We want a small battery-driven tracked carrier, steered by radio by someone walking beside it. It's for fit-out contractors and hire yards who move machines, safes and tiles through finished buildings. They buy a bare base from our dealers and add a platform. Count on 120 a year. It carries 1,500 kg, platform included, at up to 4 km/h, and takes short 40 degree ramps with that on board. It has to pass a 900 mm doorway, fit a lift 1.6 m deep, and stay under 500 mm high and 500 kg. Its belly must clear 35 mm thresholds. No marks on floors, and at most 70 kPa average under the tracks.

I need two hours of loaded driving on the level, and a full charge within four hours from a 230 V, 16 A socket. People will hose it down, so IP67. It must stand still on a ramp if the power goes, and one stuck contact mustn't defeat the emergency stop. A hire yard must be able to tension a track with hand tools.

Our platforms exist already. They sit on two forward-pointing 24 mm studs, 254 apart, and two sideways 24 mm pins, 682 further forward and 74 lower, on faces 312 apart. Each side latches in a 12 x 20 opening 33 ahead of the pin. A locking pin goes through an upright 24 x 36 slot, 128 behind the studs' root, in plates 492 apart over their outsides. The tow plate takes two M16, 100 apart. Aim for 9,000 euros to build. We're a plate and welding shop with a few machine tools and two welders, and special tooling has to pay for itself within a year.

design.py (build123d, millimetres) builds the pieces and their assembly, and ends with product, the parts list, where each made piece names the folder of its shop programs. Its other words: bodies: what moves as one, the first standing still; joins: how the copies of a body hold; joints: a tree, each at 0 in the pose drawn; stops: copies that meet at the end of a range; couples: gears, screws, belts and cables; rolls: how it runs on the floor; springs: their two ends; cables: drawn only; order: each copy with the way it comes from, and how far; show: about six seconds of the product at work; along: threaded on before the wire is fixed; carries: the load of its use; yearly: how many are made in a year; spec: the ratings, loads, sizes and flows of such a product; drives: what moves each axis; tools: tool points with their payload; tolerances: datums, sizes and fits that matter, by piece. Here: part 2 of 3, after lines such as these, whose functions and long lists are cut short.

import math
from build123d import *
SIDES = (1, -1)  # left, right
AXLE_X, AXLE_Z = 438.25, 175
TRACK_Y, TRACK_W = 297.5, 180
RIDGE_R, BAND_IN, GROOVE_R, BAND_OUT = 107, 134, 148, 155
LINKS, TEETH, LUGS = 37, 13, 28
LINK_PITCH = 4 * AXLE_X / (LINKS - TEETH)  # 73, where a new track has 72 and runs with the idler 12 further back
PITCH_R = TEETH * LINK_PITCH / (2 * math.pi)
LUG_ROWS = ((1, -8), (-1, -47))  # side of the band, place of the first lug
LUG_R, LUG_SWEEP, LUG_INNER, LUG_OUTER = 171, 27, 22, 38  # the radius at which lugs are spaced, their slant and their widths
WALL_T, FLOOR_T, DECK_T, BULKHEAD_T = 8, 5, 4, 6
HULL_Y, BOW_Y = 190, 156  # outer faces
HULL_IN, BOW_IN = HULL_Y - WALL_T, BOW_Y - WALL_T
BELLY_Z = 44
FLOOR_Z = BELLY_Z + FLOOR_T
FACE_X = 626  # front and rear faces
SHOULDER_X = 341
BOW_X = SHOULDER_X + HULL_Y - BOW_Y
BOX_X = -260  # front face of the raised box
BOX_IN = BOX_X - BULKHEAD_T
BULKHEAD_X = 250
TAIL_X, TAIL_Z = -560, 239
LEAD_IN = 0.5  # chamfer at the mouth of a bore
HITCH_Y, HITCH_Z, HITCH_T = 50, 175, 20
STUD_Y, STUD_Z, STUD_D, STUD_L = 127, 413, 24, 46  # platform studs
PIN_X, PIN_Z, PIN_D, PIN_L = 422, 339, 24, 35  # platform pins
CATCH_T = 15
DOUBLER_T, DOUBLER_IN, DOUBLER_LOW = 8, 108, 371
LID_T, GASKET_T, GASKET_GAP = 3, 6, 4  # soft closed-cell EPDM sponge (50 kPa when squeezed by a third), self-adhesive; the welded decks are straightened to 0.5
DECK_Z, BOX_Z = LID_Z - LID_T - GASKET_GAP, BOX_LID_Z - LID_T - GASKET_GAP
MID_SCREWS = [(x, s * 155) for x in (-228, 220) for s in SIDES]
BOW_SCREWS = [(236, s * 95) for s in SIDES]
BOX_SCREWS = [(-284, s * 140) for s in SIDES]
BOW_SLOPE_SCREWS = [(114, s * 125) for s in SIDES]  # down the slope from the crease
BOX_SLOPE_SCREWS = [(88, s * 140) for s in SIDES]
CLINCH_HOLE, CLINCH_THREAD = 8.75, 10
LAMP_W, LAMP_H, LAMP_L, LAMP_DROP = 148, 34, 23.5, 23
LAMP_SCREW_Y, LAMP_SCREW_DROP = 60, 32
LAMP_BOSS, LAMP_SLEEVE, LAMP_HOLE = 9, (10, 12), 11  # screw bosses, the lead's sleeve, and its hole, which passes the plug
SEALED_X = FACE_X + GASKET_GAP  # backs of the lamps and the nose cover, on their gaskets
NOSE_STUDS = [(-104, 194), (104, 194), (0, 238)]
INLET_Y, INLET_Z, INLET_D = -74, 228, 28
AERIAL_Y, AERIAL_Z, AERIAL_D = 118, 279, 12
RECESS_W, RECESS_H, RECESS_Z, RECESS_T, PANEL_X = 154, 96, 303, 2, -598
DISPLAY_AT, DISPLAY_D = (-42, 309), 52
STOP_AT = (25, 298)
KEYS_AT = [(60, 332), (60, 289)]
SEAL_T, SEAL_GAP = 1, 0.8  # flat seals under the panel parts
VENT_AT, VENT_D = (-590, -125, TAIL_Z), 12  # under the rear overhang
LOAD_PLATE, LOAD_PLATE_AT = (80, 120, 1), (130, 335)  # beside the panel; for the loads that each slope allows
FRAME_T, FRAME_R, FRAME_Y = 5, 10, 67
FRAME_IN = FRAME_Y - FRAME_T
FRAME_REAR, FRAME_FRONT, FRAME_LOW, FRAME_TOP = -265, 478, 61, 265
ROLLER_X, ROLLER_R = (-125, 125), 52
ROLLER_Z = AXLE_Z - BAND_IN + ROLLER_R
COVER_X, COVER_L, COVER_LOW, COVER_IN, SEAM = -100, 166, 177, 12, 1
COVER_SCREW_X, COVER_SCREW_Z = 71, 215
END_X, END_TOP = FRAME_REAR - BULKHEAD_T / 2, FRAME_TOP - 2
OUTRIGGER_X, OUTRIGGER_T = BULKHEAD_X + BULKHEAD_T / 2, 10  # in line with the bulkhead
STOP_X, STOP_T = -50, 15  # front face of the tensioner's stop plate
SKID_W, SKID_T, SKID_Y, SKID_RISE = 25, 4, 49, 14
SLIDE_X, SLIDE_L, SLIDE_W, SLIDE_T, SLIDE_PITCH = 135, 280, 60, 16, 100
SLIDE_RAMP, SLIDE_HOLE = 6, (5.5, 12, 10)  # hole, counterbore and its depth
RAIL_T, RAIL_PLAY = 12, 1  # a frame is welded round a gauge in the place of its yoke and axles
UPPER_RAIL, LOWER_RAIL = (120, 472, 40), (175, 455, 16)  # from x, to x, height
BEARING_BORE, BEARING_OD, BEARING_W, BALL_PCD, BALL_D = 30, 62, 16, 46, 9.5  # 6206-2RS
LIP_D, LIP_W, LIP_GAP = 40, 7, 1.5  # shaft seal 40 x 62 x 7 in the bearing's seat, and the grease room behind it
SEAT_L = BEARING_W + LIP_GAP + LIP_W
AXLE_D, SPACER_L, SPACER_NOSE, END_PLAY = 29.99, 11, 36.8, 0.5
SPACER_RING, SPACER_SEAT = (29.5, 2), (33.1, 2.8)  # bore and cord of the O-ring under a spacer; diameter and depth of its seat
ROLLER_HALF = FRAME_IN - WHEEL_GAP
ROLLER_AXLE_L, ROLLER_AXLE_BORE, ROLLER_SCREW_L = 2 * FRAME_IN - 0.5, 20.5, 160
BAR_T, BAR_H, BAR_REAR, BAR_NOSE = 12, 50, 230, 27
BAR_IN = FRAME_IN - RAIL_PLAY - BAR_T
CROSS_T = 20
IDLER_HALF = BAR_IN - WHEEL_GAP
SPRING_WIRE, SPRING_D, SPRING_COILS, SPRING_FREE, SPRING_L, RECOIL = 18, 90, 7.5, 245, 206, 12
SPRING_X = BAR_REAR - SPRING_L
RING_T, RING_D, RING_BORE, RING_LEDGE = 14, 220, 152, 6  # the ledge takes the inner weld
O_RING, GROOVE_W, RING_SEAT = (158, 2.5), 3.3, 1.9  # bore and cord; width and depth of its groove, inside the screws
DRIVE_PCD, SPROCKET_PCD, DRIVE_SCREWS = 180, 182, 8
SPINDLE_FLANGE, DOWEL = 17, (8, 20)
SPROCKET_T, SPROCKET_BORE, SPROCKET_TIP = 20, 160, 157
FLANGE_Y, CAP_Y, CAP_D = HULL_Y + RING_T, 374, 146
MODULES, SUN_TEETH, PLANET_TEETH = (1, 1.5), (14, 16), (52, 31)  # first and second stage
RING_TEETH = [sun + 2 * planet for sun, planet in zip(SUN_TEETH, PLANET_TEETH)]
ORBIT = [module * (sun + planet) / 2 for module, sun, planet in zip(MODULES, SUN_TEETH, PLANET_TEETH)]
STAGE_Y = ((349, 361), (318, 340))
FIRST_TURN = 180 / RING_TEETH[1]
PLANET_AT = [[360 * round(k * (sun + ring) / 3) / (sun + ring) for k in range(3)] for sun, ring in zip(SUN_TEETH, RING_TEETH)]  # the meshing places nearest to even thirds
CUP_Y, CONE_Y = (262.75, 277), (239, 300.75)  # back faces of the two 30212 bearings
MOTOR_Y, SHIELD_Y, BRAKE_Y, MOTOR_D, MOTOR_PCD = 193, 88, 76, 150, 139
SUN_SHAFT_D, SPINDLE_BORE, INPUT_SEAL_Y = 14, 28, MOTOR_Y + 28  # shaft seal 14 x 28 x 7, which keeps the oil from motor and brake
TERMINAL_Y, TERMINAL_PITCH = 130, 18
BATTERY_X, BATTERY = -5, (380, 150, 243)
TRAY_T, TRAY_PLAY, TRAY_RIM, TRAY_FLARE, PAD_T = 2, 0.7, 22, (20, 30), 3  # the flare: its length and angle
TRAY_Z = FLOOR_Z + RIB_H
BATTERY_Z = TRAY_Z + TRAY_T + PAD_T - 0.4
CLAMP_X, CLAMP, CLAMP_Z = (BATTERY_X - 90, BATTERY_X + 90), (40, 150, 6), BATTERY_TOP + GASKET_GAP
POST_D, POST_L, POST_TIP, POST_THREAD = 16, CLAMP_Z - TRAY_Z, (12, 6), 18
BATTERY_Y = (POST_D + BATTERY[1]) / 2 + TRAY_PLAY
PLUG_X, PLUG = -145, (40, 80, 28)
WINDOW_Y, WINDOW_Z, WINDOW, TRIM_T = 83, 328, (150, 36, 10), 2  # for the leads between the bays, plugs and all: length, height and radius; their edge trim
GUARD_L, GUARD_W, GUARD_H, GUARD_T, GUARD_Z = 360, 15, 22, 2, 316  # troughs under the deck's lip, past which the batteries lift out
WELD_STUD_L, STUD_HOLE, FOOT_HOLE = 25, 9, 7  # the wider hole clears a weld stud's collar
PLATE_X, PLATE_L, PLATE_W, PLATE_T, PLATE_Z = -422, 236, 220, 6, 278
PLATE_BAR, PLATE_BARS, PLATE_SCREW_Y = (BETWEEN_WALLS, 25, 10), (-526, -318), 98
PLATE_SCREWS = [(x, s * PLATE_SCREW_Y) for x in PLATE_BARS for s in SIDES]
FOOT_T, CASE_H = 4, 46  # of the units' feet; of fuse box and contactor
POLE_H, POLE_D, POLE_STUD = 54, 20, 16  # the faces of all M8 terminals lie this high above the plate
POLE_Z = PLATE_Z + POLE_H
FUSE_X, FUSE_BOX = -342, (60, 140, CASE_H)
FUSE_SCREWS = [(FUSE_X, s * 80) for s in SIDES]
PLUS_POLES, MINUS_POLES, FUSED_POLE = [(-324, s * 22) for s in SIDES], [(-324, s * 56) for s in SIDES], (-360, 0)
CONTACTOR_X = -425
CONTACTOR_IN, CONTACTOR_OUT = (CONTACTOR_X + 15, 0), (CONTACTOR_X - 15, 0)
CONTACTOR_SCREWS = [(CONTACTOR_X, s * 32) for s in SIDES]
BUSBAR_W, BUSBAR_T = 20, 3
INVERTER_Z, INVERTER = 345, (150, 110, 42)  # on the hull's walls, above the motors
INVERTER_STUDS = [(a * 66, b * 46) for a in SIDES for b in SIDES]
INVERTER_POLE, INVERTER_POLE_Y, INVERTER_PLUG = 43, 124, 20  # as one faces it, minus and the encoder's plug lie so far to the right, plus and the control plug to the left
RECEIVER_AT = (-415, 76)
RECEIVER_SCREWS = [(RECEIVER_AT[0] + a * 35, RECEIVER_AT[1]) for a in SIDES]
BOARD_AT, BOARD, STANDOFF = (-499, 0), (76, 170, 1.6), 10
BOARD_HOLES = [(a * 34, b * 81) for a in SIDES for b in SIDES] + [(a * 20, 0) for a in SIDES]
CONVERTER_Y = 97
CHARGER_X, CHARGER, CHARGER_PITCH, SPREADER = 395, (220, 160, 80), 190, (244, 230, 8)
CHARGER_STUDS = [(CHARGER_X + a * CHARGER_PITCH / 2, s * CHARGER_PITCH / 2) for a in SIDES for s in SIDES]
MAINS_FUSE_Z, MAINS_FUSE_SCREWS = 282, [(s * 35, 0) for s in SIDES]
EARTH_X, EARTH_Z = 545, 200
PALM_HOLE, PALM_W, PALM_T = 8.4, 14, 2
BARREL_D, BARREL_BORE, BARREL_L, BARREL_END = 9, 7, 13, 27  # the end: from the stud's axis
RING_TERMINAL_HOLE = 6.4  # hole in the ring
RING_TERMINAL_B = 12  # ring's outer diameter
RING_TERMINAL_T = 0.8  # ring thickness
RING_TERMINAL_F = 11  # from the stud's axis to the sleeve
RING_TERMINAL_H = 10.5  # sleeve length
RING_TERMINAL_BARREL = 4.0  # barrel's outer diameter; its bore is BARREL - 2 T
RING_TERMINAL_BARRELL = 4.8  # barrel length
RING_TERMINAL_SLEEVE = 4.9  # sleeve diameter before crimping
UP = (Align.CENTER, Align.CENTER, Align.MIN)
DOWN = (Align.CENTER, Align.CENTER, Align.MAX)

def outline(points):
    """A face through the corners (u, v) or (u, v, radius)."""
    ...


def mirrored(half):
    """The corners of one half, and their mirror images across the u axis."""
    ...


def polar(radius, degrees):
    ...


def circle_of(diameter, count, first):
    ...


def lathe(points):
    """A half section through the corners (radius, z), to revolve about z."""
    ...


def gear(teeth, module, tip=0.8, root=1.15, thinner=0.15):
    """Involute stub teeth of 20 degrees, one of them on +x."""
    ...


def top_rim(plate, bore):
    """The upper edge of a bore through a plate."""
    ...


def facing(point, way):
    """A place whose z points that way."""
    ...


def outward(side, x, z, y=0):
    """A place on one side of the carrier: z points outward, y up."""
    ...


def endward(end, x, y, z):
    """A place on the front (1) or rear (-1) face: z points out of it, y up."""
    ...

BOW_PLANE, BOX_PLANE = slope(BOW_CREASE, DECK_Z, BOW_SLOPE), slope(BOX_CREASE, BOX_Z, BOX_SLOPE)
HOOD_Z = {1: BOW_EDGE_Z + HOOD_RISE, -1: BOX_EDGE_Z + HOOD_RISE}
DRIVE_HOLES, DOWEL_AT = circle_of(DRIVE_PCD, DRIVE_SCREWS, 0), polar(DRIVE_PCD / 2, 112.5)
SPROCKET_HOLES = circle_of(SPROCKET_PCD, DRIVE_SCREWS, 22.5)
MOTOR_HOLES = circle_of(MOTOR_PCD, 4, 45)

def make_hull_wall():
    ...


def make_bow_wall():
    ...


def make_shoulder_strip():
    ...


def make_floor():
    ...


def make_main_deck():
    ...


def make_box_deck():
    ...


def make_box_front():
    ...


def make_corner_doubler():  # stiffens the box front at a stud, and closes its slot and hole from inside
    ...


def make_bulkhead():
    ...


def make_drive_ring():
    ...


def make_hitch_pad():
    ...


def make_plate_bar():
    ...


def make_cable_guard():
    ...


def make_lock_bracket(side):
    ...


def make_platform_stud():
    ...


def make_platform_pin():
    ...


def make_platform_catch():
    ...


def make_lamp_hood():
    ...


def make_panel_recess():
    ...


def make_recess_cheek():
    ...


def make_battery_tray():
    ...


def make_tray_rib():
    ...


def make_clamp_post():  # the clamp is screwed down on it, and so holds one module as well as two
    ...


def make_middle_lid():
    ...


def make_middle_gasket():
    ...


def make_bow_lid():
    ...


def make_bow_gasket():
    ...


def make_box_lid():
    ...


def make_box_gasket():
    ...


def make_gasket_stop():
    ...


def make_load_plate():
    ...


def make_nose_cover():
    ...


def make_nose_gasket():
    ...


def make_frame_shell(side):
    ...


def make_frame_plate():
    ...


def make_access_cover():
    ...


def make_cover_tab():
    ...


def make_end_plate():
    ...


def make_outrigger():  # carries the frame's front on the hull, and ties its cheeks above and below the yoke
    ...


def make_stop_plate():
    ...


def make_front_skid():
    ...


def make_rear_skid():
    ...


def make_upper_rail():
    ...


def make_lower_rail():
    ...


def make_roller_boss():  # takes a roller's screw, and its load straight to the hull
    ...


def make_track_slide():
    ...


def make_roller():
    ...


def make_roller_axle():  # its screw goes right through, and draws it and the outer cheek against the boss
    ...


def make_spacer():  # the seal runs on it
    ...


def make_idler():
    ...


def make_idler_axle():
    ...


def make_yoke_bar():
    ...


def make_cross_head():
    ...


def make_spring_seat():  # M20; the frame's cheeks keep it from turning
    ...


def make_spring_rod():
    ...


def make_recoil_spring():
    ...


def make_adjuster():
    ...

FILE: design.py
def make_sprocket():
    tooth = outline(mirrored([(BAND_IN - 6, 18.5), (SPROCKET_TIP, 6.5, 5)]))
    with BuildPart() as sprocket:
        with BuildSketch() as plate:
            Circle(BAND_IN)
            with PolarLocations(0, TEETH, start_angle=90):
                add(tooth)
            fillet([v for v in plate.vertices() if abs(math.hypot(v.X, v.Y) - BAND_IN) < 0.01 and abs(v.Y) > 0.01], 6)
            Circle(SPROCKET_BORE / 2, mode=Mode.SUBTRACT)  # on the hub's spigot
            with Locations(*SPROCKET_HOLES):
                Circle(5.5, mode=Mode.SUBTRACT)
            with Locations(*circle_of(220, 4, 45)):
                Circle(12, mode=Mode.SUBTRACT)
        extrude(amount=SPROCKET_T / 2, both=True)
        chamfer(top_rim(sprocket, SPROCKET_BORE), LEAD_IN)
    return sprocket.part


# Rubber track


def round_track(section):
    """A section (y, radius) carried once round both axles."""
    face = Plane.YZ * outline(section)
    with BuildPart() as loop:
        for way in SIDES:
            start = Rot(0, 90 - 90 * way, 0) * Pos(AXLE_X, 0, 0)
            extrude(start * face, amount=2 * AXLE_X, dir=(-way, 0, 0))
            revolve(start * face, Axis((way * AXLE_X, 0, 0), (0, 1, 0)), 180)
    return loop.part


def along_track(run, radius):
    """The place on the line between the axles from which z points out of the loop, to where a run along the track at that radius ends, forward from the middle of its top."""
    half = 2 * AXLE_X + math.pi * radius
    lap, run = divmod(run + AXLE_X, half)
    return Rot(0, 180 * lap, 0) * Pos(min(run, 2 * AXLE_X) - AXLE_X, 0, 0) * Rot(0, math.degrees(max(run - 2 * AXLE_X, 0) / radius), 0)


def make_track(side):
    edge, pitch = TRACK_W / 2, (4 * AXLE_X + 2 * math.pi * LUG_R) / LUGS
    half = [(14, BAND_IN), (17, RIDGE_R), (24, RIDGE_R), (33, BAND_IN), (edge, BAND_IN), (edge, BAND_OUT), (17, BAND_OUT), (12, GROOVE_R)]
    tread = [(10, 142), (21, AXLE_Z, 2), (edge - 6, AXLE_Z, 2), (edge - 0.3, BAND_OUT), (edge - 1, 142)]

    def lug_end(run, y, width):
        corners = ((-width / 2 - 17, 146), (-width / 2 + 3, 180), (width / 2 - 3, 180), (width / 2 + 17, 146))
        return Wire.make_polygon([(along_track(-side * (run + u), LUG_R) * Pos(0, -side * y, r)).position for u, r in corners])

    with BuildPart() as track:
        add(round_track(half + [(-y, r) for y, r in reversed(half)]))
        for row, first in LUG_ROWS:
            with BuildPart():
                add([Solid.make_loft([lug_end(first + k * pitch, row * 9, LUG_INNER), lug_end(first + k * pitch - LUG_SWEEP, row * (edge + 1), LUG_OUTER)], ruled=True) for k in range(LUGS)])
                add(round_track([(-side * row * y, *rest) for y, *rest in tread]), mode=Mode.INTERSECT)
        # The windows between the core bars are drawn right through only where the sprocket's teeth stand in them
        places = [along_track(k * LINK_PITCH, PITCH_R) for k in range(LINKS)]
        windows = [(place, GROOVE_R + (2 if (place * Pos(0, 0, PITCH_R)).position.X < 1 - AXLE_X else -2)) for place in places]
        extrude([(place * Plane.XZ.location * outline([(-25, 130), (25, 130), (12.5, top), (-12.5, top)])).face() for place, top in windows], amount=11, both=True, mode=Mode.SUBTRACT)
    return track.part


# Planetary hub reducer, bought as a unit; only cap, ring gear and hub lie open


def make_spindle():
    back, bore = FLANGE_Y + SPINDLE_FLANGE, SPINDLE_BORE / 2
    with BuildPart() as spindle:
        revolve(lathe([(bore, INPUT_SEAL_Y), (24, INPUT_SEAL_Y), (24, MOTOR_Y + 4), (50, MOTOR_Y + 4), (50, MOTOR_Y), (RING_BORE / 2 - 1, MOTOR_Y), (RING_BORE / 2 - 0.03, MOTOR_Y + 1),
                       (RING_BORE / 2 - 0.03, FLANGE_Y), (102, FLANGE_Y), (102, back), (45, back), (45, CONE_Y[0] - 2), (37, CONE_Y[0] - 2), (37, CONE_Y[0]), (30, CONE_Y[0]), (30, 310), (bore, 310)]), Axis.Z)
        with Locations(*DRIVE_HOLES):
            Hole(5.5)
        with Locations((*DOWEL_AT, FLANGE_Y)):
            Cylinder(DOWEL[0] / 2 + 0.1, DOWEL[1] - RING_T + 0.5, align=UP, mode=Mode.SUBTRACT)
        with Locations(*[(x, y, MOTOR_Y) for x, y in MOTOR_HOLES]):
            Cylinder(3, 16, align=UP, mode=Mode.SUBTRACT)  # M6
    return spindle.part


def make_hub():
    seat, spigot = TRACK_Y - SPROCKET_T / 2, SPROCKET_BORE / 2 - 0.03
    with BuildPart() as hub:
        revolve(lathe([(60, 225), (72, 225), (72, 270, 4), (102, 270), (102, seat), (spigot, seat), (spigot, 308.5), (spigot - 1, 309.5), (55, 309.5), (55, CUP_Y[1]), (49, CUP_Y[1]), (49, CUP_Y[0]),
                       (55, CUP_Y[0]), (55, 238), (60, 238)]), Axis.Z)
        with Locations(*SPROCKET_HOLES):
            Cylinder(5, seat, align=UP, mode=Mode.SUBTRACT)  # M10
        with BuildSketch():
            with PolarLocations(DRIVE_PCD / 2 + 10, DRIVE_SCREWS):
                SlotCenterToCenter(20, 19)  # ways for the spindle's screws and their driver
        extrude(amount=seat, mode=Mode.SUBTRACT)
    return hub.part


def make_ring_gear():
    with BuildPart() as ring:
        revolve(lathe([(56, 309.5), (79, 309.5), (79, 315), (65.5, 315), (65.5, 362), (56, 362)]), Axis.Z)
        for teeth, module, low, high in zip(RING_TEETH, MODULES, (344, 316), (362, 344)):
            extrude(Plane.XY.offset(low) * Rot(0, 0, FIRST_TURN) * gear(teeth, module, tip=1.15, root=0.8, thinner=-0.15), amount=high - low, mode=Mode.SUBTRACT)
        with Locations((0, 0, 344)):
            Cylinder(61, 6, mode=Mode.SUBTRACT)  # relief between the two rings of teeth
        with Locations(*[(x, y, 315) for x, y in circle_of(143, DRIVE_SCREWS, 22.5)]):
            Cylinder(5, 6, align=UP)  # heads of the screws that hold it on the hub
        with BuildSketch(Plane.XY.offset(321)):
            with Locations(*circle_of(143, DRIVE_SCREWS, 22.5)):
                RegularPolygon(2.5, 6, major_radius=False)
        extrude(amount=-3, mode=Mode.SUBTRACT)
    return ring.part


def make_reducer_cap():
    rim, turn = CAP_D / 2, -22.5
    with BuildPart() as cap:
        revolve(lathe([(0, 361.5), (6, 361.5), (6, 364), (60, 364), (60, 362), (65.5, 362), (65.5, 346), (rim, 346, 2), (rim, CAP_Y, 2), (67, CAP_Y), (66, CAP_Y - 3), (55, CAP_Y - 3), (54, CAP_Y), (0, CAP_Y)]), Axis.Z)
        with BuildSketch(Plane.XY.offset(CAP_Y - 3)):
            with Locations(*circle_of(120, 2, turn)):
                Circle(7.5)  # oil plugs
                RegularPolygon(3, 6, major_radius=False, mode=Mode.SUBTRACT)
        extrude(amount=4)
        with Locations(Pos(0, 0, CAP_Y) * Rot(0, 0, turn)):
            Box(46, 32, 0.6, align=UP)  # rating plate
            with GridLocations(34, 0, 2, 1):
                Cylinder(1.5, 1.4, align=UP)  # its rivets
            with Locations((0, 62, -3)):
                Cylinder(2, 3, align=DOWN, mode=Mode.SUBTRACT)  # for a puller
    return cap.part


def make_bearing_cup():  # 30212, its back at z = 0
    with BuildPart() as cup:
        revolve(lathe([(47, 0), (55, 0), (55, 19), (52, 19)]), Axis.Z)
    return cup.part


def make_bearing_cone():  # 30212 with its rollers, its back at z = 0
    with BuildPart() as cone:
        revolve(lathe([(30, 0), (41, 0), (41, 3), (51.7, 5.75), (47.6, 21.5), (37, 22), (30, 22)]), Axis.Z)
    return cone.part


def make_face_seal():
    with BuildPart() as seal:
        revolve(lathe([(46, 226), (60, 226), (60, 236), (56, 236), (56, 229), (48.5, 229), (48.5, 236), (46, 236), (44.1, 235), (44.1, 230), (46, 228)]), Axis.Z)
    return seal.part


def make_spindle_nut():
    with BuildPart() as nut:
        with Locations((0, 0, CONE_Y[1])):
            Cylinder(40, 310 - CONE_Y[1], align=UP)
            Hole(30)
            with PolarLocations(40, 4):
                Box(6, 8, 30, mode=Mode.SUBTRACT)
    return nut.part


def make_fixed_carrier():
    with BuildPart() as carrier:
        revolve(lathe([(14, 310), (52, 310), (52, STAGE_Y[1][0] - 0.3), (14, STAGE_Y[1][0] - 0.3)]), Axis.Z)
        with Locations(*[(*polar(ORBIT[1], FIRST_TURN + at), 312) for at in PLANET_AT[1]]):
            Cylinder(11, STAGE_Y[1][1] - 312, align=UP)
    return carrier.part


def make_turning_carrier():  # first stage's carrier on the second stage's sun
    web = STAGE_Y[1][1] + 0.3
    with BuildPart() as carrier:
        extrude(Plane.XY.offset(STAGE_Y[1][0]) * Rot(0, 0, FIRST_TURN) * gear(SUN_TEETH[1], MODULES[1]), amount=web - STAGE_Y[1][0])
        with Locations((0, 0, web)):
            Cylinder(56, STAGE_Y[0][0] - 0.3 - web, align=UP)
            with PolarLocations(ORBIT[0], 3, start_angle=FIRST_TURN):
                Cylinder(8, STAGE_Y[0][1] - web, align=UP)
        Hole(7.05)
    return carrier.part


def make_planet(stage):
    low, high = STAGE_Y[stage]
    with BuildPart() as planet:
        extrude(gear(PLANET_TEETH[stage], MODULES[stage]), amount=high - low)
        Hole((8.03, 11.03)[stage])
    return planet.part


def planet_places(stage):
    return [Rot(0, 0, FIRST_TURN + at) * Pos(ORBIT[stage], 0, STAGE_Y[stage][0]) * Rot(0, 0, -at * RING_TEETH[stage] / PLANET_TEETH[stage]) for at in PLANET_AT[stage]]


def make_sun_shaft():
    low, high = STAGE_Y[0][0] - 1, STAGE_Y[0][1]
    with BuildPart() as shaft:
        extrude(Plane.XY.offset(low) * Rot(0, 0, FIRST_TURN + 180 / SUN_TEETH[0]) * gear(SUN_TEETH[0], MODULES[0]), amount=high - low)
        with Locations((0, 0, 216)):
            Cylinder(SUN_SHAFT_D / 2, low - 216, align=UP)
        with BuildSketch(Plane.XY.offset(216)):
            RegularPolygon(6, 6, major_radius=False)  # goes into the motor's shaft
        extrude(amount=-20)
    return shaft.part


# Brake motor with encoder, bought as a unit


def screw_grooves():
    with BuildSketch() as grooves:
        with PolarLocations(MOTOR_PCD / 2 + 5, 4, start_angle=45):
            SlotCenterToCenter(10, 13)
    return grooves.sketch


def make_motor_housing():
    rim = MOTOR_D / 2
    with BuildPart() as housing:
        revolve(lathe([(60, SHIELD_Y), (rim, SHIELD_Y), (rim, MOTOR_Y), (49.97, MOTOR_Y), (49.97, MOTOR_Y + 2), (49, MOTOR_Y + 3), (15, MOTOR_Y + 3), (15, 192), (23.5, 192), (23.5, 178), (32, 178),
                       (32, 184), (60, 184)]), Axis.Z)
        with BuildSketch(Plane.XY.offset(SHIELD_Y)):
            add(screw_grooves())
            with Locations(*[Rot(0, 0, a + b) * Pos(rim, 0) for a in (0, 180, 270) for b in range(-30, 31, 10)]):
                Rectangle(18, 7)  # between the cooling ribs
            with Locations((0, 65)):
                Rectangle(90, 20, align=(Align.CENTER, Align.MIN))  # flat for the terminals
        extrude(amount=183 - SHIELD_Y, mode=Mode.SUBTRACT)
        with Locations(*MOTOR_HOLES):
            Hole(3.3)
        with Locations(*[facing((k * TERMINAL_PITCH, 65, TERMINAL_Y), (0, 1, 0)) for k in (-1, 0, 1)]):
            Cylinder(6.5, 5, align=UP)
    return housing.part


def make_motor_stator():
    with BuildPart() as stator:
        with BuildSketch(Plane.XY.offset(107)):
            Circle(60)
            Circle(38, mode=Mode.SUBTRACT)
            with PolarLocations(46, 12):
                Rectangle(13, 11, mode=Mode.SUBTRACT)
        extrude(amount=60)
    return stator.part


def make_motor_winding():
    with BuildPart() as winding:
        for z in (94, 167):
            revolve(lathe([(39, z), (55, z), (55, z + 13), (39, z + 13)]), Axis.Z)
        with BuildSketch(Plane.XY.offset(107)):
            with PolarLocations(46, 12):
                Rectangle(12.6, 10.6)
        extrude(amount=60)
    return winding.part


def make_motor_rotor():
    with BuildPart() as rotor:
        revolve(lathe([(0, 12), (10, 12), (10, 91), (13, 91), (13, 107), (37.3, 107), (37.3, 167), (13, 167), (13, 178), (10, 178), (10, 216), (0, 216)]), Axis.Z)
        with BuildSketch(Plane.XY.offset(216)):
            RegularPolygon(6.03, 6, major_radius=False)
        extrude(amount=-20.5, mode=Mode.SUBTRACT)
    return rotor.part


def make_end_shield():
    with BuildPart() as shield:
        revolve(lathe([(15, BRAKE_Y - 1), (63, BRAKE_Y - 1), (63, SHIELD_Y), (32, SHIELD_Y), (32, 91), (23.5, 91), (23.5, 77), (15, 77)]), Axis.Z)
    return shield.part


def make_brake_body():
    face = BRAKE_Y - 1
    with BuildPart() as brake:
        revolve(lathe([(20, 26), (63, 26), (63, face), (52, face), (52, face - 10.2), (20, face - 10.2)]), Axis.Z)
    return brake.part


def make_brake_disc():
    face = BRAKE_Y - 1.1
    with BuildPart() as disc:
        revolve(lathe([(10, face - 24), (18, face - 24), (18, face - 10), (49, face - 10), (49, face), (10, face)]), Axis.Z)
    return disc.part


def make_encoder_ring():
    with BuildPart() as ring:
        revolve(lathe([(10, 14), (25.5, 14), (25.5, 23), (10, 23)]), Axis.Z)
    return ring.part


def make_encoder_reader():
    with BuildPart() as reader:
        revolve(lathe([(0, 8), (36, 8), (36, 26), (26, 26), (26, 11), (0, 11)]), Axis.Z)
        with Locations((0, 40, 17)):
            Box(20, 16, 14)
    return reader.part


# Bought electrics


def make_battery():
    length, width, height = BATTERY
    with BuildPart() as module:
        Box(length, width, height, align=UP)
        fillet(module.edges().filter_by(Axis.Z), 10)
        with Locations((PLUG_X - BATTERY_X, 0, height)):
            Box(*PLUG, align=UP)  # keyed power and CAN plug
        with Locations((0, 0, height)):
            Box(80, 110, 38, align=DOWN, mode=Mode.SUBTRACT)
            Box(16, 110, 10, align=DOWN)  # handle, above the centre of gravity
    return module.part


def make_battery_pad():
    with BuildPart() as pad:
        with BuildSketch():
            RectangleRounded(BATTERY[0] - 10, BATTERY[1] - 10, 10)
        extrude(amount=PAD_T)
    return pad.part


def clamp_strip(hole, t):
    with BuildPart() as strip:
        with BuildSketch():
            RectangleRounded(*CLAMP[:2], 8)
            Circle(hole / 2, mode=Mode.SUBTRACT)
        extrude(amount=t)
    return strip.part


def make_battery_clamp():
    return clamp_strip(9, CLAMP[2])


def make_clamp_pad():
    return clamp_strip(POST_D + 2, GASKET_T)


def make_electronics_plate():
    with BuildPart() as plate:
        with BuildSketch():
            with Locations((PLATE_X, 0)):
                RectangleRounded(PLATE_L, PLATE_W, 6)
            with Locations(*PLATE_SCREWS):
                Circle(4, mode=Mode.SUBTRACT)
            with Locations(*CONTACTOR_SCREWS, *FUSE_SCREWS, *RECEIVER_SCREWS):
                Circle(2.5, mode=Mode.SUBTRACT)  # M5
            with Locations(BOARD_AT), Locations(*BOARD_HOLES):
                Circle(1.5, mode=Mode.SUBTRACT)  # M3
        extrude(amount=-PLATE_T)
    return plate.part


def make_heat_spreader():  # leads the charger's heat into the floor, with thermal paste on both faces, and shields it from dents
    with BuildPart() as spreader:
        with BuildSketch():
            RectangleRounded(*SPREADER[:2], 15)
            with GridLocations(CHARGER_PITCH, CHARGER_PITCH, 2, 2):
                Circle(STUD_HOLE / 2, mode=Mode.SUBTRACT)
        extrude(amount=SPREADER[2])
    return spreader.part


def make_busbar():  # from the main fuse to the contactor
    pitch = FUSED_POLE[0] - CONTACTOR_IN[0]
    with BuildPart() as busbar:
        with BuildSketch():
            SlotCenterToCenter(pitch, BUSBAR_W)
            with GridLocations(pitch, 0, 2, 1):
                Circle(STUD_HOLE / 2, mode=Mode.SUBTRACT)
        extrude(amount=BUSBAR_T)
    return busbar.part


def make_edge_trim():
    length, width, radius = WINDOW
    with BuildPart() as trim:
        for grow, low, height in ((0, 0, BULKHEAD_T), (3, -TRIM_T, TRIM_T), (3, BULKHEAD_T, TRIM_T)):
            with BuildSketch(Plane.XY.offset(low)):
                RectangleRounded(length + 2 * grow, width + 2 * grow, radius + grow)
                RectangleRounded(length - 2 * TRIM_T, width - 2 * TRIM_T, radius - TRIM_T, mode=Mode.SUBTRACT)
            extrude(amount=height)
    return trim.part


def footed(foot, body, screws, at, hole=5.5):
    """A sealed case (length, width, height) on a foot with holes for its screws."""
    with BuildPart() as case:
        Box(*body, align=UP)
        fillet(case.edges().filter_by(Axis.Z), 3)
        Box(*foot, FOOT_T, align=UP)
        with Locations(*[(x - at[0], y - at[1], FOOT_T) for x, y in screws]):
            Hole(hole / 2, FOOT_T)
            Cylinder(hole + 1.5, 80, align=UP, mode=Mode.SUBTRACT)
    return case.part


def make_pole():  # M8 terminal on fuse box and contactor
    with BuildPart() as pole:
        Cylinder(POLE_D / 2, POLE_H - CASE_H, align=DOWN)
        Cylinder(4, POLE_STUD, align=UP)
    return pole.part


INVERTER_POLES = [(a * INVERTER_POLE, POLE_Z - INVERTER_Z, HULL_IN - INVERTER_POLE_Y) for a in SIDES]


def make_inverter():  # its cold plate lies on the wall with thermal paste
    length, height, depth = INVERTER
    with BuildPart() as inverter:
        add(footed((length, height), INVERTER, INVERTER_STUDS, (0, 0), FOOT_HOLE))
        with Locations(*INVERTER_STUDS):
            Cylinder(STUD_HOLE / 2, 1.5, align=UP, mode=Mode.SUBTRACT)
        for x, y, z in INVERTER_POLES:
            with Locations((x, y, depth)):
                Box(POLE_D + 4, 16, z - depth + POLE_D / 2 + 2, align=(Align.CENTER, Align.MAX, Align.MIN))
            with Locations(facing((x, y, z), (0, 1, 0))):
                Cylinder(4, POLE_STUD, align=UP)  # M8
        with Locations((0, 32, depth)):
            Box(58, 24, 20, align=UP)  # keyed plug for U, V and W
        with Locations((0, height / 2 + 6, depth - 12)), GridLocations(2 * INVERTER_PLUG, 0, 2, 1):
            Box(22, 12, 20)  # control and encoder plugs
    return inverter.part


def make_contactor():
    return footed((30, 78), (54, 46, CASE_H), CONTACTOR_SCREWS, (CONTACTOR_X, 0))


def make_fuse_box():
    return footed((24, 174), FUSE_BOX, FUSE_SCREWS, (FUSE_X, 0))


def make_mains_fuse():
    return footed((84, 30), (54, 34, 24), MAINS_FUSE_SCREWS, (0, 0))


def make_receiver():
    return footed((84, 50), (56, 64, 32), RECEIVER_SCREWS, RECEIVER_AT)


def make_interface_board():
    with BuildPart() as board:
        with BuildSketch():
            Rectangle(*BOARD[:2])
            with Locations(*BOARD_HOLES):
                Circle(1.6, mode=Mode.SUBTRACT)
        extrude(amount=BOARD[2])
    return board.part


def make_converter():
    with BuildPart() as converter:
        with Locations((0, -12)):
            Box(2 * CONVERTER_Y + 16, 44, 26, align=UP)
        with GridLocations(2 * CONVERTER_Y, 0, 2, 1):
            Cylinder(2.5, 14, align=UP, mode=Mode.SUBTRACT)  # M5
    return converter.part


def make_charger():
    with BuildPart() as charger:
        Box(CHARGER[0], CHARGER_PITCH + 22, FOOT_T, align=UP)
        Box(*CHARGER, align=UP)
        with GridLocations(CHARGER_PITCH, CHARGER_PITCH, 2, 2):
            Hole(FOOT_HOLE / 2)
    return charger.part


def make_lamp():
    with BuildPart() as lamp:
        with BuildSketch():
            RectangleRounded(LAMP_W, LAMP_H, 3)
        extrude(amount=LAMP_L)
        with Locations((0, 0, LAMP_L + 4)), GridLocations(15, 0, 9, 1):
            Sphere(6.5, mode=Mode.SUBTRACT)  # reflector cups
        with Locations((0, 0, LAMP_L)), GridLocations(15, 17, 8, 2):
            Hole(2, 1)
        with Locations((0, LAMP_DROP - LAMP_SCREW_DROP)):
            Cylinder(LAMP_SLEEVE[0] / 2, LAMP_SLEEVE[1], align=DOWN)
        with Locations((0, LAMP_DROP - LAMP_SCREW_DROP, -GASKET_GAP)), GridLocations(2 * LAMP_SCREW_Y, 0, 2, 1):
            Cylinder(LAMP_BOSS / 2, GASKET_GAP, align=UP)
            Cylinder(2.5, 15 + GASKET_GAP, align=UP, mode=Mode.SUBTRACT)  # M5
    return lamp.part


def make_inlet():
    with BuildPart() as inlet:
        with BuildSketch():
            RectangleRounded(88, 37, 5)
        extrude(amount=7)
        with BuildSketch(Plane.XY.offset(7)):
            with Locations((-12, 0)):
                RectangleRounded(46, 20, 2)
                RectangleRounded(43, 17, 1, mode=Mode.SUBTRACT)  # seam of the flap
            with Locations((26, 0)):
                Circle(8)
                Circle(6.5, mode=Mode.SUBTRACT)  # its release button
        extrude(amount=-1, mode=Mode.SUBTRACT)
        Cylinder(INLET_D / 2, 40, align=DOWN)
    return inlet.part


def make_aerial():
    with BuildPart() as aerial:
        Cylinder(8, 9, align=UP)
        fillet(aerial.edges().group_by(Axis.Z)[-1], 4)
        Cylinder(AERIAL_D / 2, 12, align=DOWN)
    return aerial.part


def make_vent():
    with BuildPart() as vent:
        with BuildSketch():
            RegularPolygon(8.5, 6, major_radius=False)
        extrude(amount=6)
        Cylinder(VENT_D / 2, 12, align=DOWN)
    return vent.part


def make_display():
    with BuildPart() as display:
        revolve(lathe([(0, -36), (DISPLAY_D / 2, -36), (DISPLAY_D / 2, 0), (30, 0), (30, 5, 3), (26, 5), (25, 3), (0, 3)]), Axis.Z)
        add(make_display_glass(), mode=Mode.SUBTRACT)
    return display.part


def make_display_glass():
    with BuildPart() as glass:
        Box(27, 18, 3, align=UP)
        Box(32, 23, 1.5, align=UP)  # its rim lies behind the bezel
    return glass.part


def make_stop_body():
    with BuildPart() as body:
        revolve(lathe([(0, -44), (11, -44), (11, 0), (14.75, 0), (14.75, 20, 2), (0, 20)]), Axis.Z)
        with Locations((0, 0, -20)):
            Box(19, 11, 27, align=DOWN)  # two opening contacts
    return body.part


def make_stop_head():
    with BuildPart() as head:
        revolve(lathe([(0, 20), (14, 20), (14, 34), (20, 36, 1), (20, 45, 4), (0, 46)]), Axis.Z)
    return head.part


def make_key_switch():
    with BuildPart() as switch:
        revolve(lathe([(0, -38), (11, -38), (11, 0), (13, 0), (13, 28), (10, 28), (10, 39, 1), (0, 39)]), Axis.Z)
        with BuildSketch(Plane.XY.offset(28)):
            RectangleRounded(26, 26, 3)
        extrude(amount=6)
        with BuildSketch(Plane.YZ):
            add(outline([(-4, 38), (4, 38), (4, 42), (12, 44, 2), (12, 64, 3), (-12, 64, 3), (-12, 44, 2), (-4, 42)]))
            with Locations((0, 57)):
                Circle(1.5, mode=Mode.SUBTRACT)
        extrude(amount=1.25, both=True)  # the key
    return switch.part


def make_panel_nut(thread, outside):
    with BuildPart() as nut:
        Cylinder(outside / 2, 6, align=DOWN)
        with PolarLocations(outside / 2, 6):
            Cylinder(1.2, 6, align=DOWN, mode=Mode.SUBTRACT)
        Hole(thread / 2)
    return nut.part


# Standard parts

CAP_HEADS = {3: (5.5, 2.5), 5: (8.5, 4), 6: (10, 5), 8: (13, 6), 10: (16, 8), 16: (24, 14), 20: (30, 17)}  # head, key


def make_cap_screw(d, length):
    head, key = CAP_HEADS[d]
    with BuildPart() as screw:
        revolve(lathe([(0, -length), (d / 2 - 0.6, -length), (d / 2, 0.6 - length), (d / 2, 0), (head / 2, 0), (head / 2, 0.92 * d), (head / 2 - 0.08 * d, d), (0, d)]), Axis.Z)
        with BuildSketch(Plane.XY.offset(d)):
            RegularPolygon(key / 2, 6, major_radius=False)
        extrude(amount=-0.55 * d, mode=Mode.SUBTRACT)
    return screw.part


def make_dowel():  # ISO 2338
    with BuildPart() as dowel:
        Cylinder(DOWEL[0] / 2, DOWEL[1], align=UP)
        chamfer(dowel.edges().filter_by(GeomType.CIRCLE), 0.8)
    return dowel.part


def make_button_screw():  # ISO 7380 M5 x 16
    with BuildPart() as screw:
        revolve(lathe([(0, -16), (2.5, -16), (2.5, 0), (4.75, 0), (4.75, 0.4), (4.3, 1.1), (1.9, 2.75), (0, 2.75)]), Axis.Z)
        with BuildSketch(Plane.XY.offset(2.75)):
            RegularPolygon(1.5, 6, major_radius=False)
        extrude(amount=-1.6, mode=Mode.SUBTRACT)
    return screw.part


def make_rod(d, length, key=0):
    with BuildPart() as rod:
        Cylinder(d / 2, length, align=DOWN)
        if key:
            with BuildSketch():
                RegularPolygon(key / 2, 6, major_radius=False)
            extrude(amount=-key, mode=Mode.SUBTRACT)
    return rod.part


def make_ring(bore, outside, width):
    with BuildPart() as ring:
        Cylinder(outside / 2, width, align=UP)
        Hole(bore / 2)
    return ring.part


def make_bearing_inner_ring():  # with its row of balls
    with BuildPart() as ring:
        add(make_ring(BEARING_BORE, LIP_D, BEARING_W))
        with Locations((0, 0, BEARING_W / 2)):
            Torus(BALL_PCD / 2, BALL_D / 2)
    return ring.part


def make_bearing_outer_ring():  # with its seals
    with BuildPart() as ring:
        add(make_ring(LIP_D + 0.1, BEARING_OD, BEARING_W))
        with Locations((0, 0, BEARING_W / 2)):
            Torus(BALL_PCD / 2, BALL_D / 2 + 0.05, mode=Mode.SUBTRACT)
    return ring.part


def make_nut(d, flats, height, collar=0):
    with BuildPart() as nut:
        with BuildSketch():
            RegularPolygon(flats / 2, 6, major_radius=False)
        extrude(amount=height)
        if collar:
            Cylinder(0.47 * flats, height + collar, align=UP)
        Hole(d / 2)
    return nut.part


def make_flange_nut():  # DIN 6923 M8
    with BuildPart() as nut:
        add(make_nut(8, 13, 8))
        revolve(lathe([(4, 0), (8.95, 0), (8.95, 1.2), (4, 3.2)]), Axis.Z)
    return nut.part

def make_clinch_nut():
    with BuildPart() as nut:
        revolve(lathe([(3, -0.9), (CLINCH_HOLE / 2, -0.9), (CLINCH_HOLE / 2, 0), (5.5, 0), (5.5, CLINCH_THREAD + 4, 1), (0, CLINCH_THREAD + 4), (0, CLINCH_THREAD + 2), (3, CLINCH_THREAD)]), Axis.Z)
    return nut.part


def make_weld_stud():  # ISO 13918 PT M6
    with BuildPart() as stud:
        revolve(lathe([(0, 0), (3.75, 0), (3.75, 1), (2.7, 1), (2.7, 2), (3, 2), (3, WELD_STUD_L - 0.6), (2.4, WELD_STUD_L), (0, WELD_STUD_L)]), Axis.Z)
    return stud.part


def make_standoff():
    with BuildPart() as standoff:
        with BuildSketch():
            RegularPolygon(2.75, 6, major_radius=False)
        extrude(amount=STANDOFF)
        Cylinder(1.5, 6, align=DOWN)
        with Locations((0, 0, STANDOFF)):
            Hole(1.5, 7)
    return standoff.part


def make_o_ring(bore, cord):
    with BuildPart() as ring:
        Torus((bore + cord) / 2, cord / 2)
    return ring.part


def make_shaft_seal(inside, outside):  # type AS, its air side at z = 0
    shaft, bore = inside / 2, outside / 2
    case = [(bore - 0.8, 0), (bore, 0.7), (bore, LIP_W - 0.7), (bore - 0.8, LIP_W), (bore - 3, LIP_W), (bore - 3, 2)]
    lips = [(shaft + 2, 2), (shaft + 2.6, 6.5), (shaft + 1.6, 6.5), (shaft, 5), (shaft + 1.3, 1.5), (shaft, 0.7), (shaft, 0.3), (shaft + 1.5, 0)]
    with BuildPart() as seal:
        revolve(lathe(case + lips), Axis.Z)
    return seal.part


def make_cable_lug():
    barrel = Plane.YZ.offset(BARREL_END - BARREL_L) * Pos(0, BARREL_D / 2)
    with BuildPart() as lug:
        with BuildSketch():
            Circle(PALM_W / 2)
            Rectangle(BARREL_END - BARREL_L, PALM_W, align=(Align.MIN, Align.CENTER))
            Circle(PALM_HOLE / 2, mode=Mode.SUBTRACT)
        extrude(amount=PALM_T)
        with Locations(barrel):
            Cylinder(BARREL_D / 2, BARREL_L, align=UP)
            Cone(BARREL_D / 2 - 2.5, BARREL_D / 2, 4, align=DOWN)
            Cylinder(BARREL_BORE / 2, BARREL_L, align=UP, mode=Mode.SUBTRACT)
    return lug.part


def make_ring_terminal_terminal():
    with BuildPart() as terminal:
        with BuildSketch():
            Circle(RING_TERMINAL_B / 2)
            with Locations((RING_TERMINAL_F / 2 - 0.1, 0)):
                Rectangle(RING_TERMINAL_F - 0.2, 0.85 * RING_TERMINAL_BARREL)  # the neck, which runs into the barrel
            Circle(RING_TERMINAL_HOLE / 2, mode=Mode.SUBTRACT)
        extrude(amount=RING_TERMINAL_T)
        with BuildSketch(Plane.YZ.offset(RING_TERMINAL_F - 0.8)):
            with Locations((0, RING_TERMINAL_BARREL / 2)):
                Circle(RING_TERMINAL_BARREL / 2)
                Circle(RING_TERMINAL_BARREL / 2 - RING_TERMINAL_T, mode=Mode.SUBTRACT)
        extrude(amount=RING_TERMINAL_BARRELL)
    return terminal.part


def make_ring_terminal_sleeve():
    with BuildPart() as sleeve:
        with BuildSketch(Plane.YZ.offset(RING_TERMINAL_F)):
            with Locations((0, RING_TERMINAL_BARREL / 2)):
                Circle(RING_TERMINAL_SLEEVE / 2)
                Circle(RING_TERMINAL_BARREL / 2 + 0.03, mode=Mode.SUBTRACT)
        extrude(amount=RING_TERMINAL_H)
        fillet(sleeve.edges().filter_by(GeomType.CIRCLE).group_by(Axis.X)[-1].sort_by(SortBy.RADIUS)[-1], 0.2)
    return sleeve.part


if __name__ == "__main__":
    drives = [outward(s, -AXLE_X, AXLE_Z) for s in SIDES]
    frames = [Pos(0, s * TRACK_Y, 0) for s in SIDES]
    idlers = [outward(s, AXLE_X, AXLE_Z, TRACK_Y) for s in SIDES]
    rollers = [outward(s, x, ROLLER_Z, TRACK_Y) for s in SIDES for x in ROLLER_X]
    adjusters = [endward(1, STOP_X, s * TRACK_Y, AXLE_Z) for s in SIDES]
    both_ends = lambda places, z: [place * Rot(0, turn, 0) * Pos(0, 0, z) for place in places for turn in (0, 180)]
    wheel_ends = both_ends(rollers, ROLLER_HALF) + both_ends(idlers, IDLER_HALF)
    bearing_faces = [end * Pos(0, 0, BEARING_W - SEAT_L) for end in wheel_ends]
    roller_screws = [roller * Pos(0, 0, FRAME_Y) for roller in rollers]
    springs = [endward(1, SPRING_X, s * TRACK_Y, AXLE_Z) for s in SIDES]
    spring_nuts = [spring * Pos(0, 0, SPRING_L + CROSS_T) for spring in springs]
    handed = lambda x: [frame * Pos(x, 0, 0) * Rot(0, 0, turn) for frame, turn in zip(frames, (0, 180))]  # for flat pieces that are turned round on the right
    lock_washers = [place * Pos(0, 0, -STOP_T) * Rot(180, 0, 0) for place in adjusters]
    cover_screws = [outward(s, COVER_X + a * COVER_SCREW_X, COVER_SCREW_Z, TRACK_Y + FRAME_Y) * Rot(0, 0, 90 + 90 * a * s) for s in SIDES for a in SIDES]
    hitch_screws = [endward(-1, TAIL_X, s * HITCH_Y, HITCH_Z) for s in SIDES]
    slide_screws = [frame * Pos(SLIDE_X + k * SLIDE_PITCH, 0, FRAME_TOP + SLIDE_T - SLIDE_HOLE[2]) for frame in frames for k in (-1, 0, 1)]
    deck_holes = ([Pos(x, y, DECK_Z) for x, y in MID_SCREWS + BOW_SCREWS] + [BOW_PLANE.location * Pos(u, v) for u, v in BOW_SLOPE_SCREWS]
                  + [Pos(x, y, BOX_Z) for x, y in BOX_SCREWS] + [BOX_PLANE.location * Pos(u, v) for u, v in BOX_SLOPE_SCREWS])
    lid_faces = [hole * Pos(0, 0, GASKET_GAP + LID_T) for hole in deck_holes]
    lamps = [endward(end, end * SEALED_X, 0, HOOD_Z[end] - LAMP_DROP) for end in SIDES]
    panel = lambda at: endward(-1, PANEL_X, *at)
    buttons = [panel(at) for at in (STOP_AT, *KEYS_AT)]
    on_seal, behind_panel, behind_face = Pos(0, 0, SEAL_GAP), Pos(0, 0, -RECESS_T), Pos(0, 0, -DECK_T)
    vent, earth = facing(VENT_AT, (0, 0, -1)), outward(1, EARTH_X, EARTH_Z, -BOW_IN) * Rot(0, 0, 90)
    mains_fuse = endward(1, BULKHEAD_X + BULKHEAD_T, 0, MAINS_FUSE_Z)
    converter_screws = [endward(1, BOX_X, s * CONVERTER_Y, STUD_Z) for s in SIDES]
    inlet, aerial = endward(1, SEALED_X + LID_T, INLET_Y, INLET_Z), endward(1, FACE_X, AERIAL_Y, AERIAL_Z)
    inverters = [outward(-s, -AXLE_X, INVERTER_Z, -HULL_IN) for s in SIDES]
    nose_studs, charger_studs = [endward(-1, SEALED_X, y, z) for y, z in NOSE_STUDS], [Pos(x, y, FLOOR_Z) for x, y in CHARGER_STUDS]
    inverter_studs = [inverter * Pos(x, y) for inverter in inverters for x, y in INVERTER_STUDS]
    stud_lots = ((nose_studs, GASKET_GAP + DECK_T), ([earth], 1.6 + RING_TERMINAL_T), (charger_studs, SPREADER[2] + FOOT_T), (inverter_studs, FOOT_T))  # with what they clamp
    stud_seats = [place * Pos(0, 0, grip) for places, grip in stud_lots for place in places]
    fixing_screws = [Pos(x, y, PLATE_Z) for x, y in PLATE_SCREWS]
    unit_screws = [Pos(x, y, PLATE_Z + FOOT_T) for x, y in CONTACTOR_SCREWS + FUSE_SCREWS + RECEIVER_SCREWS] + [mains_fuse * Pos(x, y, FOOT_T) for x, y in MAINS_FUSE_SCREWS]
    clamps = [Pos(x, 0, CLAMP_Z) for x in CLAMP_X]
    inverter_poles = [(a * INVERTER_POLE - AXLE_X, s * INVERTER_POLE_Y, -90 * s) for s in SIDES for a in SIDES]
    lower_lugs = [(x, y, 0) for x, y in PLUS_POLES + MINUS_POLES] + [(*CONTACTOR_OUT, 90)] + inverter_poles  # with the way that each points
    upper_lugs = [(x, y, 180) for x, y in MINUS_POLES] + [(*CONTACTOR_OUT, -90)]
    pole_lots = ((PLUS_POLES + inverter_poles, PALM_T), (upper_lugs, 2 * PALM_T), ((FUSED_POLE, CONTACTOR_IN), BUSBAR_T))
    board_holes = [Pos(BOARD_AT[0] + x, BOARD_AT[1] + y) for x, y in BOARD_HOLES]
    shoulder_gap = FLOOR_T / 2 * math.sqrt(0.5)
    rail_y = FRAME_IN - RAIL_T / 2
    copies_of = lambda piece, places: [place * piece for place in places]

    assembly = Compound(children=[
        make_floor(),  # Floor-1
        *copies_of(make_hull_wall(), [Pos(0, s * (HULL_Y - WALL_T / 2), 0) for s in SIDES]),  # Hull wall
        *copies_of(make_bow_wall(), [Pos(0, s * (BOW_Y - WALL_T / 2), 0) for s in SIDES]),  # Bow wall
        *copies_of(make_shoulder_strip(), [Pos((SHOULDER_X + BOW_X) / 2 - shoulder_gap, s * ((HULL_Y + BOW_Y) / 2 - shoulder_gap), BELLY_Z) * Rot(0, 0, -45 * s) for s in SIDES]),  # Shoulder strip
        Pos(BOX_X, 0, 0) * make_box_front(),  # Box front-1
        *copies_of(make_corner_doubler(), [Pos(BOX_IN - DOUBLER_T / 2, 0, 0) * Rot(0, 0, turn) for turn in (0, 180)]),  # Corner doubler
        Pos(BULKHEAD_X, 0, 0) * make_bulkhead(),  # Bulkhead-1
        make_main_deck(),  # Main deck-1
        make_box_deck(),  # Box deck-1
        *copies_of(make_drive_ring(), [drive * Pos(0, 0, HULL_Y) for drive in drives]),  # Drive ring
        endward(1, TAIL_X + FLOOR_T, 0, HITCH_Z) * make_hitch_pad(),  # Hitch pad-1
        *copies_of(make_plate_bar(), [Pos(x, 0, PLATE_Z - PLATE_T) * Rot(0, 0, 90) for x in PLATE_BARS]),  # Plate bar
        *copies_of(make_cable_guard(), [Pos(BATTERY_X, s * HULL_IN, GUARD_Z) * Rot(0, 0, 90 - 90 * s) for s in SIDES]),  # Cable guard
        make_lock_bracket(1),  # Left lock bracket-1
        make_lock_bracket(-1),  # Right lock bracket-1
        *copies_of(make_platform_stud(), [endward(1, BOX_X, s * STUD_Y, STUD_Z) for s in SIDES]),  # Platform stud
        *copies_of(make_platform_pin(), [outward(s, PIN_X, PIN_Z, BOW_Y) for s in SIDES]),  # Platform pin
        *copies_of(make_platform_catch(), [Pos(PIN_X, s * (BOW_Y + CATCH_T / 2), PIN_Z) for s in SIDES]),  # Platform catch
        *copies_of(make_lamp_hood(), [Pos(end * FACE_X, 0, HOOD_Z[end]) * Rot(0, 0, 90 - 90 * end) for end in SIDES]),  # Lamp hood
        panel((0, RECESS_Z)) * make_panel_recess(),  # Panel recess-1
        *copies_of(make_recess_cheek(), [panel((s * (RECESS_W + RECESS_T) / 2, RECESS_Z)) for s in SIDES]),  # Recess cheek
        Pos(BATTERY_X, 0, TRAY_Z + TRAY_T) * make_battery_tray(),  # Battery tray-1
        *copies_of(make_tray_rib(), [Pos(x, 0, FLOOR_Z) * Rot(0, 0, 90) for x in CLAMP_X]),  # Tray rib
        *copies_of(make_clamp_post(), [Pos(x, 0, TRAY_Z) for x in CLAMP_X]),  # Clamp post
        *copies_of(make_weld_stud(), [place for places, _ in stud_lots for place in places]),  # Weld stud
        *copies_of(make_clinch_nut(), [hole * Pos(0, 0, -DECK_T) * Rot(180, 0, 0) for hole in deck_holes]),  # Clinch nut
        *copies_of(make_ring(17, 30, 3), hitch_screws + lock_washers),  # M16 washer
        *copies_of(make_cap_screw(16, 25), [place * Pos(0, 0, 3) for place in hitch_screws]),  # Hitch screw

        make_middle_lid(),  # Middle lid-1
        make_bow_lid(),  # Bow lid-1
        make_box_lid(),  # Box lid-1
        Pos(0, 0, DECK_Z) * make_middle_gasket(),  # Middle gasket-1
        make_bow_gasket(),  # Bow gasket-1
        make_box_gasket(),  # Box gasket-1
        *copies_of(make_gasket_stop(), deck_holes + nose_studs),  # Gasket stop
        *copies_of(make_ring(6.4, 18, 1.6), lid_faces + cover_screws),  # Large washer
        *copies_of(make_cap_screw(6, 20), [place * Pos(0, 0, 1.6) for place in lid_faces + cover_screws]),  # Cover screw
        Pos(FACE_X, 0, 0) * make_nose_gasket(),  # Nose gasket-1
        make_nose_cover(),  # Nose cover-1
        endward(-1, -FACE_X, *LOAD_PLATE_AT) * make_load_plate(),  # Load plate-1
        earth * make_ring(8.4, 16, 1.6),  # M8 washer-1
        earth * Pos(0, 0, 1.6) * make_ring_terminal_terminal(),  # Earth terminal-1
        earth * Pos(0, 0, 1.6) * make_ring_terminal_sleeve(),  # Earth terminal sleeve-1
        *copies_of(make_nut(6, 10, 5.2, 1.8), [place * Pos(0, 0, 1.6) for place in stud_seats]),  # Stud nut
        *copies_of(make_ring(6.4, 12, 1.6), stud_seats + fixing_screws),  # M6 washer
        *copies_of(make_cap_screw(6, 16), [place * Pos(0, 0, 1.6) for place in fixing_screws]),  # Fixing screw

        frames[0] * make_frame_shell(1),  # Left frame shell-1
        frames[1] * make_frame_shell(-1),  # Right frame shell-1
        *copies_of(make_frame_plate(), [Pos(0, s * (TRACK_Y - FRAME_Y + FRAME_T / 2), 0) for s in SIDES]),  # Frame plate
        *copies_of(make_end_plate(), handed(END_X)),  # End plate
        *copies_of(make_outrigger(), handed(OUTRIGGER_X)),  # Outrigger
        *copies_of(make_stop_plate(), adjusters),  # Stop plate
        *copies_of(make_upper_rail(), [frame * Pos(sum(UPPER_RAIL[:2]) / 2, a * rail_y, AXLE_Z + BAR_H / 2 + RAIL_PLAY + UPPER_RAIL[2] / 2) for frame in frames for a in SIDES]),  # Upper rail
        *copies_of(make_lower_rail(), [frame * Pos(sum(LOWER_RAIL[:2]) / 2, a * rail_y, AXLE_Z - BAR_H / 2 - RAIL_PLAY - LOWER_RAIL[2] / 2) for frame in frames for a in SIDES]),  # Lower rail
        *copies_of(make_cover_tab(), [place * Pos(0, 0, -FRAME_T) for place in cover_screws]),  # Cover tab
        *copies_of(make_front_skid(), [frame * Pos(322, a * SKID_Y, FRAME_TOP) for frame in frames for a in SIDES]),  # Front skid
        *copies_of(make_rear_skid(), [frame * Pos(-225, a * SKID_Y, FRAME_TOP) for frame in frames for a in SIDES]),  # Rear skid
        *copies_of(make_roller_boss(), [roller * Pos(0, 0, -FRAME_IN) for roller in rollers]),  # Roller boss
        *copies_of(make_access_cover(), handed(COVER_X)),  # Access cover
        *copies_of(make_track_slide(), [frame * Pos(SLIDE_X, 0, FRAME_TOP) for frame in frames]),  # Track slide
        *copies_of(make_ring(5.3, 10, 1), slide_screws),  # M5 washer
        *copies_of(make_cap_screw(5, 12), [place * Pos(0, 0, 1) for place in slide_screws]),  # Slide screw

        *copies_of(make_roller(), rollers),  # Roller
        *copies_of(make_roller_axle(), [roller * Pos(0, 0, ROLLER_AXLE_L / 2 - FRAME_IN) for roller in rollers]),  # Roller axle
        *copies_of(make_idler(), idlers),  # Idler
        *copies_of(make_idler_axle(), idlers),  # Idler axle
        *copies_of(make_bearing_inner_ring(), [end * Pos(0, 0, -SEAT_L) for end in wheel_ends]),  # Wheel bearing inner ring
        *copies_of(make_bearing_outer_ring(), [end * Pos(0, 0, -SEAT_L) for end in wheel_ends]),  # Wheel bearing outer ring
        *copies_of(make_shaft_seal(LIP_D, BEARING_OD), [end * Rot(180, 0, 0) for end in wheel_ends]),  # Wheel seal
        *copies_of(make_spacer(), bearing_faces),  # Spacer
        *copies_of(make_o_ring(*SPACER_RING), [face * Pos(0, 0, SPACER_SEAT[1] / 2) for face in bearing_faces]),  # Spacer O-ring
        *copies_of(make_ring(21, 37, 3), roller_screws + spring_nuts),  # M20 washer
        *copies_of(make_cap_screw(20, ROLLER_SCREW_L), [place * Pos(0, 0, 3) for place in roller_screws]),  # Roller screw, thread lock
        *copies_of(make_yoke_bar(), [frame * outward(-1, AXLE_X, AXLE_Z, a * (BAR_IN + BAR_T / 2)) * Rot(90 - 90 * a, 0, 0) for frame in frames for a in SIDES]),  # Yoke bar
        *copies_of(make_cross_head(), [endward(1, BAR_REAR, s * TRACK_Y, AXLE_Z) for s in SIDES]),  # Cross head
        *copies_of(make_rod(6, 12, key=3), [frame * endward(1, AXLE_X + AXLE_D / 2 + 12, a * (BAR_IN + BAR_T / 2), AXLE_Z) for frame in frames for a in SIDES]),  # Axle set screw
        *copies_of(make_adjuster(), adjusters),  # Adjuster screw
        *copies_of(make_nut(16, 24, 14.8, 4.8), [place * Pos(0, 0, 3) for place in lock_washers]),  # Adjuster lock nut
        *copies_of(make_spring_seat(), [spring * Pos(0, 0, -CROSS_T) for spring in springs]),  # Spring seat
        *copies_of(make_spring_rod(), springs),  # Spring rod
        *copies_of(make_recoil_spring(), springs),  # Recoil spring
        *copies_of(make_nut(20, 30, 18, 6), [place * Pos(0, 0, 3) for place in spring_nuts]),  # Spring nut

        *copies_of(make_sprocket(), [drive * Pos(0, 0, TRACK_Y) * Rot(0, 180, 0) for drive in drives]),  # Sprocket
        *copies_of(make_cap_screw(10, 35), [drive * Pos(x, y, TRACK_Y + SPROCKET_T / 2) for drive in drives for x, y in SPROCKET_HOLES]),  # Sprocket screw, thread lock
        *copies_of(make_cap_screw(10, 30), [drive * Pos(x, y, FLANGE_Y + SPINDLE_FLANGE) for drive in drives for x, y in DRIVE_HOLES]),  # Drive screw, thread lock
        *copies_of(make_dowel(), [drive * Pos(*DOWEL_AT, HULL_Y) for drive in drives]),  # Drive dowel
        frames[0] * Pos(0, 0, AXLE_Z) * make_track(1),  # Left track-1
        frames[1] * Pos(0, 0, AXLE_Z) * make_track(-1),  # Right track-1

        *copies_of(make_spindle(), drives),  # Reducer spindle
        *copies_of(make_o_ring(*O_RING), [drive * Pos(0, 0, FLANGE_Y - RING_SEAT / 2) for drive in drives]),  # Drive O-ring
        *copies_of(make_hub(), drives),  # Reducer hub
        *copies_of(make_ring_gear(), drives),  # Reducer ring gear
        *copies_of(make_reducer_cap(), [drive * Rot(0, 0, turn) for drive, turn in zip(drives, (45, 0))]),  # Reducer cap
        *copies_of(make_bearing_cup(), [drive * Pos(0, 0, y) * Rot(turn, 0, 0) for drive in drives for y, turn in zip(CUP_Y, (180, 0))]),  # Hub taper roller bearing outer ring
        *copies_of(make_bearing_cone(), [drive * Pos(0, 0, y) * Rot(turn, 0, 0) for drive in drives for y, turn in zip(CONE_Y, (0, 180))]),  # Hub taper roller bearing inner ring
        *copies_of(make_face_seal(), drives),  # Hub face seal
        *copies_of(make_shaft_seal(SUN_SHAFT_D, SPINDLE_BORE), [drive * Pos(0, 0, INPUT_SEAL_Y) for drive in drives]),  # Input shaft seal
        *copies_of(make_spindle_nut(), drives),  # Spindle nut
        *copies_of(make_fixed_carrier(), drives),  # Fixed carrier
        *copies_of(make_turning_carrier(), drives),  # Turning carrier
        *copies_of(make_planet(0), [drive * place for drive in drives for place in planet_places(0)]),  # First planet
        *copies_of(make_planet(1), [drive * place for drive in drives for place in planet_places(1)]),  # Second planet
        *copies_of(make_sun_shaft(), drives),  # Sun shaft

        *copies_of(make_motor_housing(), drives),  # Motor housing
        *copies_of(make_motor_stator(), drives),  # Motor stator
        *copies_of(make_motor_winding(), drives),  # Motor winding
        *copies_of(make_motor_rotor(), drives),  # Motor rotor
        *copies_of(make_end_shield(), drives),  # Motor end shield
        *copies_of(make_ring(20, 28.6, 14), [drive * Pos(0, 0, y) for drive in drives for y in (77, 178)]),  # Motor bearing inner ring
        *copies_of(make_ring(28.7, 47, 14), [drive * Pos(0, 0, y) for drive in drives for y in (77, 178)]),  # Motor bearing outer ring
        *copies_of(make_brake_body(), drives),  # Brake body
        *copies_of(make_brake_disc(), drives),  # Brake disc
        *copies_of(make_encoder_ring(), drives),  # Encoder ring
        *copies_of(make_encoder_reader(), drives),  # Encoder reader
        *copies_of(make_cap_screw(6, 20), [drive * Pos(x, y, MOTOR_Y - 10) * Rot(180, 0, 0) for drive in drives for x, y in MOTOR_HOLES]),  # Motor screw, thread lock

        *copies_of(make_battery_pad(), [Pos(BATTERY_X, s * BATTERY_Y, TRAY_Z + TRAY_T) for s in SIDES]),  # Battery pad
        *copies_of(make_battery(), [Pos(BATTERY_X, s * BATTERY_Y, BATTERY_Z) for s in SIDES]),  # Battery module
        *copies_of(make_battery_clamp(), clamps),  # Battery clamp
        *copies_of(make_clamp_pad(), [clamp * Pos(0, 0, -GASKET_T) for clamp in clamps]),  # Clamp pad
        *copies_of(make_cap_screw(8, 20), [clamp * Pos(0, 0, CLAMP[2]) for clamp in clamps]),  # Clamp screw
        Pos(0, 0, PLATE_Z) * make_electronics_plate(),  # Electronics plate-1
        *copies_of(make_edge_trim(), [endward(1, x, s * WINDOW_Y, WINDOW_Z) for x in (BOX_IN, BULKHEAD_X) for s in SIDES]),  # Edge trim
        *copies_of(make_inverter(), inverters),  # Inverter
        Pos((FUSED_POLE[0] + CONTACTOR_IN[0]) / 2, 0, POLE_Z) * make_busbar(),  # Busbar-1
        *copies_of(make_cable_lug(), [Pos(x, y, POLE_Z + k * PALM_T) * Rot(0, 0, way) for k, lugs in enumerate((lower_lugs, upper_lugs)) for x, y, way in lugs]),  # Cable lug
        *copies_of(make_flange_nut(), [Pos(x, y, POLE_Z + grip) for poles, grip in pole_lots for x, y, *_ in poles]),  # Terminal nut
        Pos(CONTACTOR_X, 0, PLATE_Z) * make_contactor(),  # Main contactor-1
        Pos(FUSE_X, 0, PLATE_Z) * make_fuse_box(),  # Fuse box-1
